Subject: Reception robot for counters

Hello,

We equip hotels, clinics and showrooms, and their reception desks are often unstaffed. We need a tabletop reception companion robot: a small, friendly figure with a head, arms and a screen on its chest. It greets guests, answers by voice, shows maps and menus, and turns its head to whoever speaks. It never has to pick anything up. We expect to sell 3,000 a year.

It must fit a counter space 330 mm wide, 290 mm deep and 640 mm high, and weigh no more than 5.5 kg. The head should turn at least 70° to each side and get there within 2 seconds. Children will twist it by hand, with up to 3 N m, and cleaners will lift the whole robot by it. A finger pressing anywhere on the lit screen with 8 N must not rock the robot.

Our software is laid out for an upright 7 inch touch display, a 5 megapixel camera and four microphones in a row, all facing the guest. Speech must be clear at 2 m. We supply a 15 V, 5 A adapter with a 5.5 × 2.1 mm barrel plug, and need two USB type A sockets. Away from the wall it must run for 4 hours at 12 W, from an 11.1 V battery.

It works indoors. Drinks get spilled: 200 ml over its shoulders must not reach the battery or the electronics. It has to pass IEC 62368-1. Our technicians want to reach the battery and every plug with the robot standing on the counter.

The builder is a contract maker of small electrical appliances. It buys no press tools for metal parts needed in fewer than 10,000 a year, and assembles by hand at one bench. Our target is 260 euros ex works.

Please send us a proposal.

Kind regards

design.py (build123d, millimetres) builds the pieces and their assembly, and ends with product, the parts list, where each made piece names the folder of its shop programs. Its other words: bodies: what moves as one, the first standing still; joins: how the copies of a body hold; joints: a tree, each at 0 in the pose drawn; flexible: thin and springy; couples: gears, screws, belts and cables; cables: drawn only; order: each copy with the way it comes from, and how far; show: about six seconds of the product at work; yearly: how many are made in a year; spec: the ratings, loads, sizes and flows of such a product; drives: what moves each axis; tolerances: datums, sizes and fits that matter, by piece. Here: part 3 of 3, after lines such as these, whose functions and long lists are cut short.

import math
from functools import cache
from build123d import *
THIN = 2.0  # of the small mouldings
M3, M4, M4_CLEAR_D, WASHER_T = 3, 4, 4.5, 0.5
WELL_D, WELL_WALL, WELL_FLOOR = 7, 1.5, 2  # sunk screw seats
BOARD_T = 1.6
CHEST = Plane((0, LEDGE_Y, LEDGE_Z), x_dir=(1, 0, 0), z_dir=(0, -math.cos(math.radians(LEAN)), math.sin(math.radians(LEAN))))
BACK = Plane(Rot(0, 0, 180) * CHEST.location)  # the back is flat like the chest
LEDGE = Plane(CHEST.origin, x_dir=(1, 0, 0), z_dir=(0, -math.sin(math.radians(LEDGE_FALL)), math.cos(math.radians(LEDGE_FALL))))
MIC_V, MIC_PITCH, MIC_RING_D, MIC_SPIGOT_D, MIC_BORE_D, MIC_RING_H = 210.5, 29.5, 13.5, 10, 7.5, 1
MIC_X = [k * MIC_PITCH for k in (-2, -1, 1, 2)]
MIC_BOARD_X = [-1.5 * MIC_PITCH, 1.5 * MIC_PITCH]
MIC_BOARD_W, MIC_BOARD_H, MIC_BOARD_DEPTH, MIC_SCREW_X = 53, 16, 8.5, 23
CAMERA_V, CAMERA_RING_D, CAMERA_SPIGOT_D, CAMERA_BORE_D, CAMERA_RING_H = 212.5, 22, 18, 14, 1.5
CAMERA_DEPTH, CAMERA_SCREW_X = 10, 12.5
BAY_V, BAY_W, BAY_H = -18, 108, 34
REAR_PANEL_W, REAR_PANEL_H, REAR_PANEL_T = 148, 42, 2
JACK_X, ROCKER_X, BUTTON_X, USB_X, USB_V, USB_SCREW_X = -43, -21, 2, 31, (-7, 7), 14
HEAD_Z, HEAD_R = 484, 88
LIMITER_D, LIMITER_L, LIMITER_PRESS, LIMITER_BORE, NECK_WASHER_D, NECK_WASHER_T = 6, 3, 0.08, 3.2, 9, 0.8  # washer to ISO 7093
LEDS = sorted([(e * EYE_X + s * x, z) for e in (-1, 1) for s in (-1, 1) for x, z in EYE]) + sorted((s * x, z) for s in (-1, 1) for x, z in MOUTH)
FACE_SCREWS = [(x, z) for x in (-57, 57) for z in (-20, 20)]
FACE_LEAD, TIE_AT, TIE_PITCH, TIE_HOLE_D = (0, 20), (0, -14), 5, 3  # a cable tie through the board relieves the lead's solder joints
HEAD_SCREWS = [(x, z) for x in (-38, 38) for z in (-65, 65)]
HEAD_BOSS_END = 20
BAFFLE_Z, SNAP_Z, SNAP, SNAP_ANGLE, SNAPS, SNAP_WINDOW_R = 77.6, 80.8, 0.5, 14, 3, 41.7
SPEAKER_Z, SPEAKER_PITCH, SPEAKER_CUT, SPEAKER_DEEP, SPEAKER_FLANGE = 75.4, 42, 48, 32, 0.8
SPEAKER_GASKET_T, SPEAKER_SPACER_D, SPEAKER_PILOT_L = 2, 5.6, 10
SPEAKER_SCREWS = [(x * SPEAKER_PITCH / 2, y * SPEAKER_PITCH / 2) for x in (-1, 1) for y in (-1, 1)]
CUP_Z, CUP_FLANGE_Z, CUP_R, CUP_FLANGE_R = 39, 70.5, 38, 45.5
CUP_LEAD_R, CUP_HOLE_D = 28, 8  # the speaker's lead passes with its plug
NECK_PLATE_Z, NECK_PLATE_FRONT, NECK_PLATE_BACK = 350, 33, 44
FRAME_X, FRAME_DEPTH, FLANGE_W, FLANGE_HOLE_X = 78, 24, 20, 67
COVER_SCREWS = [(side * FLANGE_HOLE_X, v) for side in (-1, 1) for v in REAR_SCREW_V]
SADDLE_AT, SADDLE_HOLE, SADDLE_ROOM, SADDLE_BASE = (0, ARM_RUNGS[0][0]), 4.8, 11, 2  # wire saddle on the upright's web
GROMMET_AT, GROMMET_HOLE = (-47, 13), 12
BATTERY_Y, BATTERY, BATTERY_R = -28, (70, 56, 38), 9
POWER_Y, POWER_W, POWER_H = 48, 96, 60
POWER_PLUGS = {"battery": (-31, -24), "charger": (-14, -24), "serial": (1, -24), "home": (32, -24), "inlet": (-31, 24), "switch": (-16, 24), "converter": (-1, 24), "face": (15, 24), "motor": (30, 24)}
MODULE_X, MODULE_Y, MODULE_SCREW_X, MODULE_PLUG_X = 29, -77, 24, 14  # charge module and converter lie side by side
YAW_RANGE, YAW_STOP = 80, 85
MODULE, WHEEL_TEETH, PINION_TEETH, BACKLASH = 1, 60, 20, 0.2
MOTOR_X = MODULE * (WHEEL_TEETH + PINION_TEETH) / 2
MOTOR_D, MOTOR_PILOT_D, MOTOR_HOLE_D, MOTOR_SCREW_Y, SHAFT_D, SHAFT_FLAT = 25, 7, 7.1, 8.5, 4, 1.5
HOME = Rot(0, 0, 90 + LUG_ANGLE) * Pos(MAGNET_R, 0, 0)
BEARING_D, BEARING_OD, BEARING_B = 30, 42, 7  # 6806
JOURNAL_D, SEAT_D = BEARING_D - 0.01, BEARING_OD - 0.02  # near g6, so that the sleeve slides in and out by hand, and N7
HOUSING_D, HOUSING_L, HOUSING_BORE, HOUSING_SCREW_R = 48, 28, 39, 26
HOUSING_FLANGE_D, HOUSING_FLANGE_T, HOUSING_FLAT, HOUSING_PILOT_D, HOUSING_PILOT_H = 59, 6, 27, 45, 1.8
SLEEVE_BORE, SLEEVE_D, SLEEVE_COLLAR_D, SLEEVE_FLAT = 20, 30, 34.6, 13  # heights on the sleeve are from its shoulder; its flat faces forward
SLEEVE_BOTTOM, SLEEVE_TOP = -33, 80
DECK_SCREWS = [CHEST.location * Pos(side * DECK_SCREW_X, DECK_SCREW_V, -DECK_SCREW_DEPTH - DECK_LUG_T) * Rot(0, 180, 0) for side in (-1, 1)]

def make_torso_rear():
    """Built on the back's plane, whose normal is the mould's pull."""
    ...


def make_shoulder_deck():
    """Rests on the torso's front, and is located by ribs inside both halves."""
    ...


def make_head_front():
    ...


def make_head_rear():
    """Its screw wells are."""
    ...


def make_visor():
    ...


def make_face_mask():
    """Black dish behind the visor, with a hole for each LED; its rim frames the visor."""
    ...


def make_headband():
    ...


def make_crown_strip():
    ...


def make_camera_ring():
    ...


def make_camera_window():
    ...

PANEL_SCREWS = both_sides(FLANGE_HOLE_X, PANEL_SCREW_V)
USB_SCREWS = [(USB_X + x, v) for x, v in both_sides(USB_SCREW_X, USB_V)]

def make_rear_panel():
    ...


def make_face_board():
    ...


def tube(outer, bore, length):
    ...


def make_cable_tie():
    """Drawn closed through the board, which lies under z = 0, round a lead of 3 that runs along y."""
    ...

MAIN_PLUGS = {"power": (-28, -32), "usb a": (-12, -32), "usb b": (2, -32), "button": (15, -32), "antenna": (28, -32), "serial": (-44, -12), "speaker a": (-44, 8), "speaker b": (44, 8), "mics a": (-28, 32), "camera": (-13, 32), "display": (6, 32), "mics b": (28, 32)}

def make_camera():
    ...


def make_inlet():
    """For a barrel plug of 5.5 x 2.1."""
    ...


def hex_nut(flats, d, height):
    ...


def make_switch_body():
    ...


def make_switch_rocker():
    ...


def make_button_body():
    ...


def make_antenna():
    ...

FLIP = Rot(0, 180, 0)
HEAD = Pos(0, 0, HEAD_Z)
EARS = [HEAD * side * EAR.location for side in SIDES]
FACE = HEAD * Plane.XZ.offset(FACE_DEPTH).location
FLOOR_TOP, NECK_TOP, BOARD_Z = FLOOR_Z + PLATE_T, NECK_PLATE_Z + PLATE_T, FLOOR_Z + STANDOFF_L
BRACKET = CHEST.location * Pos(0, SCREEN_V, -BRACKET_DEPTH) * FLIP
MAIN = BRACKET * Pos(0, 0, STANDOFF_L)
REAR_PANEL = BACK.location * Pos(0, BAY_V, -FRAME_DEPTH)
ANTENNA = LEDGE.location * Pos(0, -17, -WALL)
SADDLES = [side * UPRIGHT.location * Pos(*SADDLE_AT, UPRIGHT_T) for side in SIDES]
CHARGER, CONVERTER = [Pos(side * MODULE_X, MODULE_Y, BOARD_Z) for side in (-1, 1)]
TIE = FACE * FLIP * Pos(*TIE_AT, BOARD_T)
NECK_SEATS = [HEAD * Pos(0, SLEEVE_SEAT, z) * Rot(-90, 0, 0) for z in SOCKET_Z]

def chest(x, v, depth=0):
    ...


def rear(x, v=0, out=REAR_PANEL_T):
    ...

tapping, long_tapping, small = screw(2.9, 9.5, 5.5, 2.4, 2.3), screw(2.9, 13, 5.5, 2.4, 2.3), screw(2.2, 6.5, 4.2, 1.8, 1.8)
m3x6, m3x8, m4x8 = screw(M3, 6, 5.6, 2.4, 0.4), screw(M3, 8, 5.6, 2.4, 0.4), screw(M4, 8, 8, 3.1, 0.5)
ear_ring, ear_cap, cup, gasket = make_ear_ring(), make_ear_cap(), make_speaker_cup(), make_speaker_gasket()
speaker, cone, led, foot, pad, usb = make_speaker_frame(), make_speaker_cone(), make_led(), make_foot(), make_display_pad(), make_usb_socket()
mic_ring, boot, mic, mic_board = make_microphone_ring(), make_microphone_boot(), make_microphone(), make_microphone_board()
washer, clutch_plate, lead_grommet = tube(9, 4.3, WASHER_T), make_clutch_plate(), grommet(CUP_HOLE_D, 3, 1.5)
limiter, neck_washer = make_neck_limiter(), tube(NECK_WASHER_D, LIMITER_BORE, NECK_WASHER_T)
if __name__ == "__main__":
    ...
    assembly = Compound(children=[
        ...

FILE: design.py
        *[chest(x, MIC_V) * mic_ring for x in MIC_X],  # Microphone ring
        *[chest(x, MIC_V, MIC_BOARD_DEPTH) * boot for x in MIC_X],  # Microphone boot
        *[chest(x, MIC_V, MIC_BOARD_DEPTH) * mic for x in MIC_X],  # Microphone
        *[chest(x, MIC_V, MIC_BOARD_DEPTH) * FLIP * mic_board for x in MIC_BOARD_X],  # Microphone board
        *[chest(x + side * MIC_SCREW_X, MIC_V, MIC_BOARD_DEPTH + BOARD_T) * FLIP * small for x in MIC_BOARD_X for side in (-1, 1)],  # Sensor screw
        chest(0, CAMERA_V) * make_camera_ring(),  # Camera ring-1
        chest(0, CAMERA_V) * make_camera_window(),  # Camera window-1
        chest(0, CAMERA_V, CAMERA_DEPTH) * make_camera(),  # Camera-1
        *[chest(side * CAMERA_SCREW_X, CAMERA_V, CAMERA_DEPTH + BOARD_T) * FLIP * small for side in (-1, 1)],  # Sensor screw
        ANTENNA * make_antenna(),  # Antenna-1
        REAR_PANEL * make_rear_panel(),  # Rear panel-1
        *[rear(x, v - BAY_V) * m3x6 for x, v in PANEL_SCREWS],  # Panel screw
        rear(JACK_X) * make_inlet(),  # Inlet-1
        rear(JACK_X, out=-4) * hex_nut(13, 8, 4),  # Inlet nut-1
        rear(ROCKER_X) * make_switch_body(),  # Main switch-1
        rear(ROCKER_X) * make_switch_rocker(),  # Main switch rocker-1
        rear(BUTTON_X) * make_button_body(),  # Wake button-1
        rear(BUTTON_X, out=REAR_PANEL_T - 1) * tube(9, 0, 2.8),  # Wake button cap-1
        rear(BUTTON_X, out=-3) * hex_nut(14, 12, 3),  # Wake button nut-1
        *[rear(USB_X, v, 0) * usb for v in USB_V],  # USB socket
        *[rear(x, v) * m3x6 for x, v in USB_SCREWS],  # USB screw
        BACK.location * make_torso_rear(),  # Torso rear-1
        *[BACK.location * Pos(x, v, WELL_FLOOR - FRAME_DEPTH) * m3x6 for x, v in COVER_SCREWS],  # Cover screw
        Pos(0, 0, 0) * make_shoulder_deck(),  # Shoulder deck-1
        *[place * tapping for place in DECK_SCREWS],  # Deck screw
        HEAD * make_head_front(),  # Head front-1
        HEAD * make_head_rear(),  # Head rear-1
        *[HEAD * Plane.XZ.offset(HEAD_BOSS_END - WELL_FLOOR).location * Pos(x, z) * FLIP * tapping for x, z in HEAD_SCREWS],  # Head screw
        *[seat * limiter for seat in NECK_SEATS],  # Neck limiter
        *[seat * Pos(0, 0, LIMITER_L) * neck_washer for seat in NECK_SEATS],  # Neck washer
        *[seat * Pos(0, 0, LIMITER_L + NECK_WASHER_T) * m3x8 for seat in NECK_SEATS],  # Neck screw
        HEAD * make_visor(),  # Visor-1
        HEAD * make_face_mask(),  # Face mask-1
        FACE * FLIP * make_face_board(),  # Face board-1
        *[FACE * Pos(x, z) * led for x, z in LEDS],  # Face LED
        *[FACE * Pos(x, z, -BOARD_T) * FLIP * tapping for x, z in FACE_SCREWS],  # Face screw
        TIE * make_cable_tie(),  # Cable tie-1
        HEAD * make_headband(),  # Headband-1
        HEAD * make_crown_strip(),  # Crown strip-1
        *[ear * cup for ear in EARS],  # Speaker cup
        *[ear * Pos(0, -CUP_LEAD_R, CUP_Z + THIN) * lead_grommet for ear in EARS],  # Speaker grommet
        *[ear * Pos(0, 0, SPEAKER_Z) * speaker for ear in EARS],  # Speaker
        *[ear * Pos(0, 0, SPEAKER_Z) * cone for ear in EARS],  # Speaker cone
        *[ear * Pos(0, 0, BAFFLE_Z - SPEAKER_GASKET_T) * gasket for ear in EARS],  # Speaker gasket
        *[ear * ear_ring for ear in EARS],  # Ear ring
        *[ear * Pos(x, y, BAFFLE_Z + THIN) * long_tapping for ear in EARS for x, y in SPEAKER_SCREWS],  # Speaker screw
        *[ear * ear_cap for ear in EARS],  # Ear cap
    ])


# ---------------------------------------------------------------- product

WHITE, BLUE, BLACK = "#f3f1ec gloss plastic", "#0f62c8 gloss plastic", "black plastic"
OUT, IN = tuple(CHEST.z_dir), tuple(-CHEST.z_dir)
BACK_OUT, BACK_IN = tuple(BACK.z_dir), tuple(-BACK.z_dir)
ABOVE, BELOW, AHEAD, BEHIND = (0, 0, 1), (0, 0, -1), (0, -1, 0), (0, 1, 0)


def made(names, material, finish, **more):
    return {name: {"folder": name.lower().replace(" ", "_"), "material": material, "finish": finish, **more} for name in names}


def unit(bought, material, finish, grams, *threads):
    return {"bought": bought, "material": material, "finish": finish, "grams": grams, **({"threads": list(threads)} if threads else {})}


def thread(male, d, pitch, x, y, start, end):
    return {"male": male, "d": d, "pitch": pitch, "from": [x, y, start], "to": [x, y, end]}


def each(name, last, first=1):
    return [f"{name}-{k}" for k in range(first, last + 1)]


def put(copies, way=None, travel=40, **more):
    return {"put": [copies] if isinstance(copies, str) else copies, **({"from": way, "travel": travel} if way else {}), **more}


def group(name, *steps):
    return {"group": name, "steps": list(steps)}

def cable(d, finish, *through):
    """Points are on the frame, unless a body is named before them."""
    points = [p if isinstance(p[0], str) else ("frame", p) for p in through]
    spots = [Vector(p) for _, p in points]
    ways = [(spots[min(k + 1, len(spots) - 1)] - spots[k]).normalized() if k == 0 else (spots[k] - spots[k - 1]).normalized() if k == len(spots) - 1 else
            ((spots[k + 1] - spots[k]).normalized() + (spots[k] - spots[k - 1]).normalized()).normalized() for k in range(len(spots))]
    return {"d": d, "finish": finish, "through": [[body, list(spot), list(way)] for (body, _), spot, way in zip(points, spots, ways)]}


def spot(place, x=0, y=0, z=0):
    return tuple((place * Pos(x, y, z)).position)


def power_plug(name):
    """The lead's way up from its plug on the power board."""
    x, y = POWER_PLUGS[name]
    return [(x, POWER_Y + y, BOARD_Z + BOARD_T + rise) for rise in (2, 22)]


def main_plug(name, out=20):
    return [spot(MAIN, *MAIN_PLUGS[name], BOARD_T + rise) for rise in (5, out)]


def through_neck(x, y):
    """Down the sleeve's bore; the length of the bore takes the twist."""
    return [("head", (x, y, NECK_PLATE_Z + SLEEVE_TOP + 14)), ("head", (x, y, NECK_PLATE_Z + SLEEVE_TOP - 4)), (x, y, NECK_PLATE_Z + SLEEVE_BOTTOM), (x, y, NECK_PLATE_Z + SLEEVE_BOTTOM - 14)]


def through_saddle(k, along, out):
    """Down through a wire saddle, at a place in its room."""
    return [spot(SADDLES[k], along, v, SADDLE_BASE + SADDLE_ROOM / 2 + out) for v in (14, 5, -5, -14)]


def module_plug(module, x):
    """The lead's way up from a socket on the charge module or the converter."""
    return [spot(module, x, 0, BOARD_T + rise) for rise in (7, 27)]


def pair(d, *through):
    """A red and a black core side by side."""
    points = [p if isinstance(p[0], str) else ("frame", p) for p in through]
    return [cable(d, finish, *[(body, (x + side * d * 0.6, y, z)) for body, (x, y, z) in points]) for side, finish in ((-1, "red plastic"), (1, "black plastic"))]


def speaker_leads(k, side, plug):
    """Soldered to the speaker's tags, with a plug that passes cup and sleeve. They lie side by side along y; the loop down to the saddle is their slack."""
    ear = lambda x: [("head", spot(EARS[k], x, y, z)) for y, z in ((-24.5, SPEAKER_Z - 19), (-CUP_LEAD_R, CUP_Z + 6), (-CUP_LEAD_R, CUP_Z - 6), (-33, 14))]
    end = lambda v: [spot(MAIN, MAIN_PLUGS[plug][0], MAIN_PLUGS[plug][1] + v, BOARD_T + rise) for rise in (20, 5)]
    return [cable(1.4, finish, *ear(side * lane), *through_neck(side * 4, 2 + lane), (side * 22, 16 + lane, 268), (side * 56, 2 + lane, 236), *through_saddle(k, -side * lane, 3),
                  (side * 60, -8 + lane, 174), (side * 52, -18 + lane, 188), (side * 51, -16 + lane, 236 - lane), *end(-lane))
            for lane, finish in ((-0.75, "red plastic"), (0.75, "black plastic"))]


def side_group(k, out):
    inward = tuple(-v for v in out)
    nut_ways = [("Neck", BELOW), (("Cover", "Panel"), BACK_IN), ("Upright", ABOVE)]
    return [group(f"arm {k}", put(f"Arm back-{k}"), put(f"Arm shell-{k}", out)),
            group(f"side {k}", put(f"Upright-{k}"), *[put([copy for copy in NUTS[f"Upright-{k}"] if copy.startswith(names)], way, 8) for names, way in nut_ways], put(f"Wire saddle-{k}", inward, 15),
                  put(f"Arm pocket-{k}", out), put(f"@arm {k}", out, 70), put(each("Arm screw", 4 * k, 4 * k - 3), inward, 15)),
            group(f"cup {k}", put(f"Speaker cup-{k}"), put(f"Speaker grommet-{k}", inward, 10))]


def ear_steps(k, out):
    return [put([f"Speaker-{k}", f"Speaker cone-{k}"], out, 50), put(f"Speaker gasket-{k}", out), put(f"Ear ring-{k}", out), put(each("Speaker screw", 4 * k, 4 * k - 3), out, 15), put(f"Ear cap-{k}", out)]


MOTOR = "DC gear motor 25 mm, 12 V, 30 rpm, 0.2 N m, with magnetic encoder and suppression capacitors"
BEARING = "thin section ball bearing 6806-2RS, 30 x 42 x 7"
DISPLAY = "7 inch IPS display module with capacitive touch and fixed flat lead, 300 cd/m2, 5 V 2 W"
COMPUTER = "Android main board with heat sink, 4 GB + 64 GB, Wi-Fi, audio amplifier, 12 V 6 W"
SPEAKER = "full-range loudspeaker 52 x 52 x 32, 4 ohm, 6 W"
NUTS = {"Floor plate-1": each("Base nut", 6) + each("Strap nut", 2), "Neck plate-1": each("Home switch nut", 2) + ["Stop nut-1"],
        "Upright-1": each("Neck plate nut", 4, 3) + each("Cover nut", 3) + each("Panel nut", 2) + each("Upright nut", 4, 3),
        "Upright-2": each("Neck plate nut", 2) + each("Cover nut", 6, 4) + each("Panel nut", 4, 3) + each("Upright nut", 2)}
SWITCH, BUTTON = "snap-in rocker switch for a round hole of 20, on-off, 6 A", "momentary push button with M12 barrel, 2 A"

product = {
    "name": "Tabletop reception companion robot",
    "yearly": 3000,
    "pieces": {
        # The walls of the room that holds the lithium pack and the power path are its fire enclosure
        **made(["Torso front", "Torso rear"], "ABS V0", WHITE),
        **made(["Base tub", "Base rim", "Shoulder deck", "Arm pocket"], "ABS V0", BLUE),
        **made(["Battery insulator"], "PC V0", BLACK),
        **made(["Arm shell", "Head front", "Head rear", "Crown strip", "Ear cap"], "ABS", WHITE),
        **made(["Arm back"], "ABS", WHITE, set=True),
        **made(["Headband", "Ear ring"], "ABS", BLUE),
        **made(["Face mask", "Speaker cup"], "ABS", BLACK),
        **made(["Visor"], "PC", "#0000e6 tinted clear"),
        **made(["Screen panel"], "acrylic", BLACK),
        **made(["Camera window"], "acrylic", "clear"),
        **made(["Microphone ring", "Camera ring", "Bearing housing", "Neck sleeve"], "aluminium 6061-T6", "aluminium"),
        **made(["Microphone boot"], "silicone", "black rubber"),
        **made(["Display gasket", "Display pad", "Battery pad", "Speaker gasket"], "foam", "black foam"),
        **made(["Floor plate", "Display bracket", "Rear panel", "Battery strap"], "steel DC01", "zinc steel"),
        **made(["Neck plate", "Upright"], "structural steel S355", "zinc steel"),
        **made(["Clutch plate", "Stop plate"], "stainless steel 304", "stainless steel"),
        **made(["Neck wheel"], "acetal (POM)", "white plastic"),
        **made(["Neck pinion"], "brass C360", "brass"),
        **made(["Power board", "Face board", "Microphone board"], "FR4", "green"),
        **{name: {"bought": "ISO7045 M4x8"} for name in ("Base screw", "Upright screw")},
        **{name: {"bought": "CLINCH M4"} for name in ("Base nut", "Upright nut", "Stop nut")},
        **{name: {"bought": "CLINCH M3"} for name in ("Strap nut", "Neck plate nut", "Cover nut", "Panel nut", "Home switch nut")},
        **{name: {"bought": "ISO7045 M3x6"} for name in ("Board screw", "Strap screw", "Neck plate screw", "Motor screw with thread lock", "Home switch screw", "Panel screw", "USB screw", "Cover screw")},
        **{name: {"bought": "TAPPING 2.9x9.5"} for name in ("Chest screw", "Bracket screw", "Head screw", "Face screw", "Deck screw")},
        **{name: {"bought": "TAPPING 2.9x13"} for name in ("Arm screw", "Speaker screw")},
        "Set screw with thread lock": {"bought": "ISO4026 M3x3"},
        "Stop screw": {"bought": "ISO7045 M4x20"},
        "Wire saddle": {**unit("nylon wire saddle, snap-in for a 4.8 hole, 11 x 11 inside", "PA66", "white plastic", 0.5), "flexible": True},
        "Cable tie": {**unit("cable tie 2.5 x 100, nylon, 80 N", "PA66", BLACK, 0.15), "flexible": True},
        "Speaker grommet": {**unit("split rubber grommet for an 8 mm hole, 8 x 3, 2 mm panel", "rubber", "black rubber", 0.4), "flexible": True},
        "Grommet": {**unit("rubber grommet for a 12 mm hole, 12 x 8, 2 mm panel", "rubber", "black rubber", 0.95), "flexible": True},
        "Housing screw with thread lock": {"bought": "ISO7045 M3x8"},
        "Neck screw": {"bought": "ISO7045 M3x8 with nylon locking patch"},  # a liquid would craze the ABS round it
        "Neck washer": unit("large or penny washer ISO7093 M3, 9 x 0.8, zinc steel", "mild steel", "zinc steel", 0.35),
        "Neck limiter": unit("aluminium round spacer M3 x 3, plain, outside 6", "aluminium", "aluminium", 0.16),
        "Sensor screw": {"bought": "TAPPING 2.2x6.5"},
        "Standoff": {"bought": "STANDOFF M3x8"},
        "Base washer": {"bought": "DIN137 M4"},
        "Foot": {"bought": "FOOT 20x3"},
        "Home magnet": {"bought": "MAGNET 4x2"},
        "Inlet": {"bought": "JACK 5.5x2.1"},
        "Inlet nut": {"bought": "ISO4035 M8x1"},
        "Face LED": unit("LED lamp 3 mm, blue, 3 V 20 mA", "epoxy", "#7fe6ff plastic", 0.1),
        "Circlip": {**unit("shaft circlip DIN 471 30 x 1.5, groove 28.6 x 1.6", "spring steel", "blackened spring steel", 3.2), "flexible": True},
        "Clutch spring": {**unit("wave spring washer, 51.6 x 43.5 x 0.4, free height 4.5, 30 N at 2.4", "spring steel", "blackened spring steel", 1.9), "flexible": True},
        "Bearing outer ring": unit(BEARING, "bearing steel", "ground steel", 15),
        "Bearing inner ring": unit(BEARING, "bearing steel", "ground steel", 10),
        "Neck motor": unit(MOTOR, "steel", "zinc steel", 100, *[thread(False, M3, 0.5, 0, side * MOTOR_SCREW_Y, 0, -5.5) for side in (-1, 1)]),
        "Neck motor shaft": unit(MOTOR, "steel", "ground steel", 2),
        "Stop post": unit("aluminium round spacer M4 x 15, plain, outside 8", "aluminium", "aluminium", 1.45),
        "Home switch": unit("Hall home switch, flanged, 3.3 V 5 mA, open collector", "PA6", BLACK, 3),
        "Battery": unit("lithium-ion battery 3S2P 18650, 11.1 V 5.2 Ah, with protection board and thermistor", "cells in PVC film", "#2f7fd0 plastic", 290),
        "Charge module": unit("lithium charge module, 15 V in, 12.6 V 1.5 A out, with thermistor input and cut-off at a tenth of the current", "FR4", "green", 14),
        "Converter": unit("buck-boost converter module, 9 to 18 V in, 12 V 3 A out, with current limit and enable input", "FR4", "green", 16),
        "Display": unit(DISPLAY, "stainless steel", "stainless steel", 105),
        "Display glass": unit(DISPLAY, "glass", "#0c4a86 gloss paint", 60),
        "Main board": unit(COMPUTER, "FR4", "green", 50),
        "Heat sink": unit(COMPUTER, "aluminium", "black anodised aluminium", 18),
        "Camera": unit("camera module with fixed lead, 5 megapixels, 5 V 0.5 W", "PC", BLACK, 5),
        "Microphone": unit("electret microphone 6 x 5 with solder pins, 2 V 0.5 mA", "aluminium", "aluminium", 0.4),
        "Antenna": unit("self-adhesive Wi-Fi antenna 40 x 10, with coaxial lead", "polyimide", BLACK, 1),
        "Speaker": unit(SPEAKER, "zinc steel", "zinc steel", 104),
        "Speaker cone": unit(SPEAKER, "paper", "black paper", 1.4),
        "USB socket": unit("USB type A panel socket on a lead, 5 V 0.5 A", "PVC", BLACK, 10, *[thread(False, M3, 0.5, side * USB_SCREW_X, 0, 0, -7) for side in (-1, 1)]),
        "Main switch": unit(SWITCH, "PA6", BLACK, 4.1),
        "Main switch rocker": unit(SWITCH, "PC", BLACK, 1.6),
        "Wake button": unit(BUTTON, "stainless steel 304", "stainless steel", 5, thread(True, 12, 0.75, 0, 0, 0, -12)),
        "Wake button cap": unit(BUTTON, "stainless steel 304", "stainless steel", 0.8),
        "Wake button nut": unit("panel nut M12 x 0.75", "brass", "nickel", 1.1, thread(False, 12, 0.75, 0, 0, 0, 3)),
    },
    "bodies": {
        "frame": ["Base tub-1"],
        "head": [*[f"{name}-1" for name in ("Neck sleeve", "Neck wheel", "Clutch spring", "Stop plate", "Home magnet", "Head front", "Head rear", "Visor", "Face mask", "Face board", "Cable tie", "Headband", "Crown strip")],
                 *[copy for name in ("Bearing inner ring", "Circlip", "Clutch plate", "Neck limiter", "Neck washer", "Neck screw", "Speaker cup", "Speaker grommet", "Speaker", "Speaker cone", "Speaker gasket", "Ear ring", "Ear cap") for copy in each(name, 2)],
                 *each("Head screw", 4), *each("Face screw", 4), *each("Speaker screw", 8), *each("Face LED", len(LEDS))],
        "pinion": ["Neck motor shaft-1", "Neck pinion-1", "Set screw with thread lock-1"],
        "rocker": ["Main switch rocker-1"],
        "button": ["Wake button cap-1"],
    },
    # The arms are welded by ultrasound: the horn bears on the arm back's rim, 2 from the seam, until its ridge has melted
    "joins": [
        ["Base rim-1", "Base tub-1", "glue"], ["Screen panel-1", "Torso front-1", "glue"], ["Camera ring-1", "Torso front-1", "glue"], ["Camera window-1", "Camera ring-1", "glue"],
        ["Antenna-1", "Torso front-1", "glue"], ["Display gasket-1", "Torso front-1", "glue"], ["Battery pad-1", "Floor plate-1", "glue"], ["Battery-1", "Battery pad-1", "glue"],
        ["Face mask-1", "Head front-1", "glue"], ["Visor-1", "Face mask-1", "glue"], ["Headband-1", "Head front-1", "glue"], ["Crown strip-1", "Headband-1", "glue"], ["Heat sink-1", "Main board-1", "glue"],
        ["Home magnet-1", "Stop plate-1", "glue"], ["Cable tie-1", "Face board-1", "tie"], ["Main switch-1", "Rear panel-1", "snap"],
        ["Battery pad-2", "Battery strap-1", "glue"],
        *[[copy, "Battery-1", "glue"] for copy in each("Battery insulator", 2)],
        *[[copy, "Head rear-1", "press"] for copy in each("Neck limiter", 2)],
        *[[copy, "Base tub-1", "glue"] for copy in each("Foot", 4)],
        *[[copy, "Torso front-1", "glue"] for copy in each("Microphone ring", 4)],
        *[[copy, "Display bracket-1", "glue"] for copy in each("Display pad", 2)],
        *[[copy, "Floor plate-1", "press"] for copy in each("Standoff", 8)],
        *[[copy, "Display bracket-1", "press"] for copy in each("Standoff", 12, 9)],
        *[[copy, "Bearing housing-1", "press"] for copy in each("Bearing outer ring", 2)],
        *[[copy, sheet, "press"] for sheet, copies in NUTS.items() for copy in copies],
        *[[copy, "Face board-1", "solder"] for copy in each("Face LED", len(LEDS))],
        *[[f"Microphone-{k}", f"Microphone board-{(k + 1) // 2}", "solder"] for k in range(1, 5)],
        *[[f"Arm shell-{k}", f"Arm back-{k}", "weld"] for k in (1, 2)],
        *[[f"Ear cap-{k}", f"Ear ring-{k}", "snap"] for k in (1, 2)],
        *[[f"Wire saddle-{k}", f"Upright-{k}", "snap"] for k in (1, 2)],
    ],
    "joints": [
        {"name": "head yaw", "type": "hinge", "on": "frame", "moves": "head", "at": [0, 0, NECK_PLATE_Z], "axis": ABOVE, "range": [-YAW_RANGE, YAW_RANGE]},
        {"name": "motor shaft", "type": "hinge", "on": "frame", "moves": "pinion", "at": [MOTOR_X, 0, NECK_PLATE_Z], "axis": ABOVE},
        {"name": "main switch", "type": "hinge", "on": "frame", "moves": "rocker", "at": spot(rear(ROCKER_X)), "axis": tuple(-BACK.x_dir), "range": [0, 20]},
        {"name": "wake button", "type": "slide", "on": "frame", "moves": "button", "at": spot(rear(BUTTON_X)), "axis": BACK_IN, "range": [0, 1.5]},
    ],
    "couples": [{"follows": "motor shaft", "drive": "head yaw", "ratio": -WHEEL_TEETH / PINION_TEETH, "between": ["Neck pinion-1", "Neck wheel-1"]}],
    "drives": [{"joint": "head yaw", "by": ["Neck motor-1", "Neck motor shaft-1"], "rated": 0.36, "peak": 0.36, "speed": 55, "brake": False}],  # the clutch slips at 0.36 N m; the motor turns at 27.5 rpm on the battery's 11.1 V
    # Rails: 15 V 5 A from the adapter through inlet and fuse. One diode feeds the charge module, which has the battery to itself and so ends its charge;
    # another feeds the main switch. Without the adapter, a transistor joins the battery's 11.1 V to the switch through a 5 A fuse.
    # The switched rail (9.6 to 14.6 V) feeds the converter, the face's three switched groups (0.1 A, own fuse), the neck motor's bridge (limited to 0.8 A) and the 3.3 V regulator.
    # The converter's 12 V feeds the main board (0.9 A, and 2.6 A with speakers and USB at full load); the controller has it shut down, and cuts it off, at 9.6 V.
    # 3.3 V 0.02 A feeds controller, encoder and home switch.
    # The main board supplies and reads display, camera, microphones, USB sockets, wake button and antenna, and drives both speakers.
    # The neck's controller reads encoder and home switch, stops a stalled motor, finds home again after the clutch has slipped, and takes its orders from the main board's serial line.
    # Each lead is soldered or fixed to its part, and has keyed plugs only on main board, power board, charge module and converter; the plugs' housings and the adapter aren't drawn
    "cables": [
        *[cable(d, finish, *[(x + 8, BATTERY_Y + BATTERY[1] / 2 + y, z) for y, z in ((0, 40), (6, 41))], (x + 4, 15, 50), *[(x, y, z) for _, y, z in power_plug("battery")[::-1]])
          for d, finish, x in ((2, "red plastic", -35), (1.2, "white plastic", -31), (2, "black plastic", -27))],  # battery and thermistor; they leave the pack's rear face, clear of the strap
        cable(3.5, "black plastic", *module_plug(CHARGER, MODULE_PLUG_X), (-14, -56, 72), (-12, 4, 72), *power_plug("charger")[::-1]),  # charge module
        *pair(2.4, spot(rear(JACK_X), z=-13), spot(rear(JACK_X), z=-28), (42, 34, 104), (10, 64, 92), (-24, 70, 66), *power_plug("inlet")[::-1]),  # inlet
        *[cable(2, "red plastic", spot(rear(ROCKER_X), y=tab, z=-22), spot(rear(ROCKER_X), y=tab, z=-36), (14, 34 - tab, 86 + tab), (-10, 60, 68 + tab), *[(x - tab * 0.57, y, z) for x, y, z in power_plug("switch")[::-1]])
          for tab in (-3.5, 3.5)],  # main switch
        cable(4.5, "black plastic", *power_plug("converter"), (2, 52, 58), (8, 0, 66), (13, -56, 68), *module_plug(CONVERTER, -MODULE_PLUG_X)[::-1]),  # converter's supply and enable line
        cable(4, "black plastic", *module_plug(CONVERTER, MODULE_PLUG_X), (40, -58, 96), (32, -30, 170), *main_plug("power")[::-1]),  # main board's 12 V
        cable(2.5, "black plastic", *power_plug("serial"), (4, 14, 80), (30, -6, 130), (42, -14, 200), *main_plug("serial")[::-1]),  # serial line
        cable(4, "black plastic", (MOTOR_X, 0, NECK_PLATE_Z - 65), (MOTOR_X + 2, -2, 270), (66, -4, 240), *through_saddle(0, 0, -2), (68, 4, 160), (60, 20, 110), (36, 62, 66), *power_plug("motor")[::-1]),  # motor and encoder
        cable(2.5, "black plastic", spot(HOME, 9, 0, NECK_TOP + 5), (-54, -13, NECK_TOP + 8), (-54, 0, NECK_TOP + 12), (*GROMMET_AT, NECK_TOP + 5), (*GROMMET_AT, NECK_PLATE_Z - 12), (-66, -2, 260),
              *through_saddle(1, -2.5, -2), (-64, 0, 140), (-48, 6, 96), (10, 2, 84), (28, 14, 66), *power_plug("home")[::-1]),  # home switch
        cable(3, "black plastic", *[("head", spot(FACE, *FACE_LEAD, -BOARD_T - out)) for out in (2, 14)], *[("head", spot(TIE, 0, v, out)) for v, out in ((20, 10), (9, 3), (3, 1.6), (-3, 1.6), (-9, 4), (-14, 13))], ("head", (0, -12, HEAD_Z - 30)),
              *through_neck(0, -4), (-10, 8, 272), (-34, 30, 250), (-66, 10, 232), *through_saddle(1, 2.5, -2), (-58, 14, 140), (-20, 22, 108), (6, 30, 72), (16, 56, 60), *power_plug("face")[::-1]),  # face board, tied to it, with a slack loop
        *speaker_leads(0, 1, "speaker a"),
        *speaker_leads(1, -1, "speaker b"),
        cable(0.5, "#c88a30 plastic", spot(BRACKET, 6, 39, -4), spot(BRACKET, 6, 39.5, 4), spot(MAIN, 6, 39, 8), spot(MAIN, 6, 35, 13), *main_plug("display", 9)[::-1]),  # display and touch, flat
        cable(2, "black plastic", spot(chest(0, CAMERA_V - 4, CAMERA_DEPTH + BOARD_T + 3)), spot(chest(1, CAMERA_V - 8, 21)), spot(chest(8, 186, 25)), spot(chest(13, 150, 40)), *main_plug("camera", 14)[::-1]),  # camera
        *[cable(3, "black plastic", spot(chest(x, MIC_V, MIC_BOARD_DEPTH + BOARD_T + 2)), spot(chest(x, MIC_V - 4, 20)), spot(chest(x * 0.9, 186, 25)), spot(chest(x * 0.65, 150, 40)), *main_plug(plug, 14)[::-1])
          for x, plug in zip(MIC_BOARD_X, ("mics b", "mics a"))],  # microphones, four cores and a screen
        *[cable(4, "black plastic", spot(rear(USB_X, v), z=-25), spot(rear(USB_X, v), z=-42), (x, 2, 156 + v), (x / 4, -14, 194), *main_plug(plug)[::-1]) for v, x, plug in zip(USB_V, (-10, -22), ("usb a", "usb b"))],  # USB
        *pair(1.4, spot(rear(BUTTON_X), z=-23), spot(rear(BUTTON_X), z=-38), (-12, 22, 160), (-16, -14, 200), *main_plug("button")[::-1]),  # wake button
        cable(1.2, "black plastic", spot(ANTENNA, -16, 0, -0.4), spot(ANTENNA, -18, 2, -8), (-26, -70, 136), (-28, -40, 190), *main_plug("antenna", 14)[::-1]),  # antenna
    ],
    "order": [
        *side_group(1, (1, 0, 0)), *side_group(2, (-1, 0, 0)),
        group("neck plate", put("Neck plate-1"), put(NUTS["Neck plate-1"], BELOW, 8), put("Grommet-1", ABOVE, 15)),
        group("stop", put("Stop plate-1"), put("Home magnet-1", ABOVE, 10)),
        group("spindle", put("Neck sleeve-1"), *[put(copy, ABOVE, 90) for copy in ("Clutch plate-1", "Clutch spring-1", "Clutch plate-2", "Neck wheel-1", "@stop", "Circlip-2")]),
        group("neck drive", put("Bearing housing-1"), put(["Bearing outer ring-1", "Bearing inner ring-1"], ABOVE, 15), put(["Bearing outer ring-2", "Bearing inner ring-2"], BELOW, 15),
              put("@neck plate", ABOVE), put(each("Housing screw with thread lock", 4), ABOVE, 15), put(["Neck motor-1", "Neck motor shaft-1"], BELOW), put(each("Motor screw with thread lock", 2), ABOVE, 15),
              put("Neck pinion-1", ABOVE), put("Set screw with thread lock-1", (1, 0, 0), 15), put("Stop post-1", ABOVE), put("Stop screw-1", ABOVE, 25), put("Home switch-1", ABOVE), put(each("Home switch screw", 2), ABOVE, 15),
              put("@spindle", ABOVE, 60), put("Circlip-1", BELOW, 15)),
        *[group(f"microphones {k}", put(f"Microphone board-{k}"), put(each("Microphone", 2 * k, 2 * k - 1), OUT, 10), put(each("Microphone boot", 2 * k, 2 * k - 1), OUT, 15)) for k in (1, 2)],
        group("computer", put("Display bracket-1"), put(each("Standoff", 12, 9), OUT, 15), put(each("Display pad", 2), OUT, 15), put(["Main board-1", "Heat sink-1"], IN), put(each("Board screw", 12, 9), IN, 15)),
        group("chest", put("Torso front-1"), put(each("Microphone ring", 4), OUT, 10), put("Camera ring-1", OUT, 10), put("Camera window-1", OUT, 10), put("Screen panel-1", OUT, 10),
              put("Antenna-1", tuple(-LEDGE.z_dir), 15), put("@microphones 1", IN), put("@microphones 2", IN), put("Camera-1", IN), put(each("Sensor screw", 6), IN, 15),
              put("Display gasket-1", IN), put(["Display-1", "Display glass-1"], IN), put("@computer", IN), put(each("Bracket screw", 4), IN, 15)),
        group("connectors", put("Rear panel-1"), put("Inlet-1", BACK_OUT), put("Inlet nut-1", BACK_IN), put(["Main switch-1", "Main switch rocker-1"], BACK_OUT),
              put(["Wake button-1", "Wake button cap-1"], BACK_OUT), put("Wake button nut-1", BACK_IN), put(each("USB socket", 2), BACK_IN), put(each("USB screw", 4), BACK_OUT, 15)),
        group("face", put("Face board-1"), put(each("Face LED", len(LEDS)), AHEAD, 10), put("Cable tie-1", in_place="tied")),
        group("nape", put("Head rear-1"), put(each("Neck limiter", 2), AHEAD, 15)),
        *[group(f"neck screw {k}", put(f"Neck screw-{k}"), put(f"Neck washer-{k}", AHEAD, 15)) for k in (1, 2)],
        group("pack", put("Battery-1"), put("Battery insulator-1", (1, 0, 0), 10), put("Battery insulator-2", (-1, 0, 0), 10)),
        group("strap", put("Battery strap-1"), put("Battery pad-2", BELOW, 50)),
        group("head", put("Head front-1"), put("Face mask-1", AHEAD, 50), put("Visor-1", AHEAD, 50), put("@face", BEHIND, 70), put(each("Face screw", 4), BEHIND, 15),
              put("@cup 1", BEHIND, 60), put("@cup 2", BEHIND, 60), put("@nape", BEHIND, 100), put(each("Head screw", 4), BEHIND, 90),
              *ear_steps(1, (1, 0, 0)), *ear_steps(2, (-1, 0, 0)), put("Headband-1", ABOVE, 60), put("Crown strip-1", ABOVE, 60)),
        group("body", put("Floor plate-1"), put(each("Base nut", 6), ABOVE, 8), put(each("Strap nut", 2), BELOW, 8), put(each("Standoff", 8), BELOW, 15),
              put(["Power board-1", "Charge module-1", "Converter-1"], ABOVE), put(each("Board screw", 8), ABOVE, 15),
              put("Battery pad-1", ABOVE), put("@pack", ABOVE), put("@strap", ABOVE, 50), put(each("Strap screw", 2), ABOVE, 15),
              put("@side 1", ABOVE), put("@side 2", ABOVE), put(each("Upright screw", 4), BELOW, 15),
              put("@neck drive", ABOVE, 80), put(each("Neck plate screw", 4), ABOVE, 30),
              put("@chest", AHEAD, 160), put(each("Chest screw", 4), IN, 15), put("Shoulder deck-1", ABOVE, 90), put(each("Deck screw", 2), IN, 15),
              put("@head", ABOVE, 80), put("@neck screw 1", BEHIND, 70), put("@neck screw 2", BEHIND, 70), put("@connectors", BACK_OUT), put(each("Panel screw", 4), BACK_OUT, 15)),
        put("Base tub-1"), put(each("Foot", 4), BELOW, 10), put("Base rim-1", ABOVE), put("@body", ABOVE, 120), put(each("Base washer", 6), BELOW, 20), put(each("Base screw", 6), BELOW, 20),
        put("Torso rear-1", BEHIND, 140), put(each("Cover screw", 6), BACK_OUT),
    ],
    "tolerances": {
        "Bearing housing": {"general": "ISO 2768-mK", "datums": [[0, HOUSING_SCREW_R, 0], [0, HOUSING_PILOT_D / 2, 0.6]],
                            "features": [{"at": [0, 0, z], "size": [-0.013, 0.012], "position": 0.03, "ra": 0.8} for z in (-BEARING_B / 2, BEARING_B / 2 - HOUSING_L)]},
        "Neck sleeve": {"general": "ISO 2768-fH", "datums": [[0, SLEEVE_COLLAR_D / 2 - 1, 0], [0, JOURNAL_D / 2, -10]],
                        "features": [{"at": [0, JOURNAL_D / 2, -10], "size": [-0.01, 0.006], "ra": 0.8}, {"at": [0, SLEEVE_D / 2, 10], "size": "h9", "position": 0.05}]},
    },
    "show": [{"light": True, "seconds": 0.5}, *[{"move": {"head yaw": angle}, "seconds": seconds, "steady": True} for angle, seconds in ((-YAW_RANGE, 1.5), (YAW_RANGE, 3), (0, 1.5))]],
    "spec": {"size": [300, 260, 580], "grams": 4450, "volts": 11.1, "watts": 12, "run_hours": 4},
}
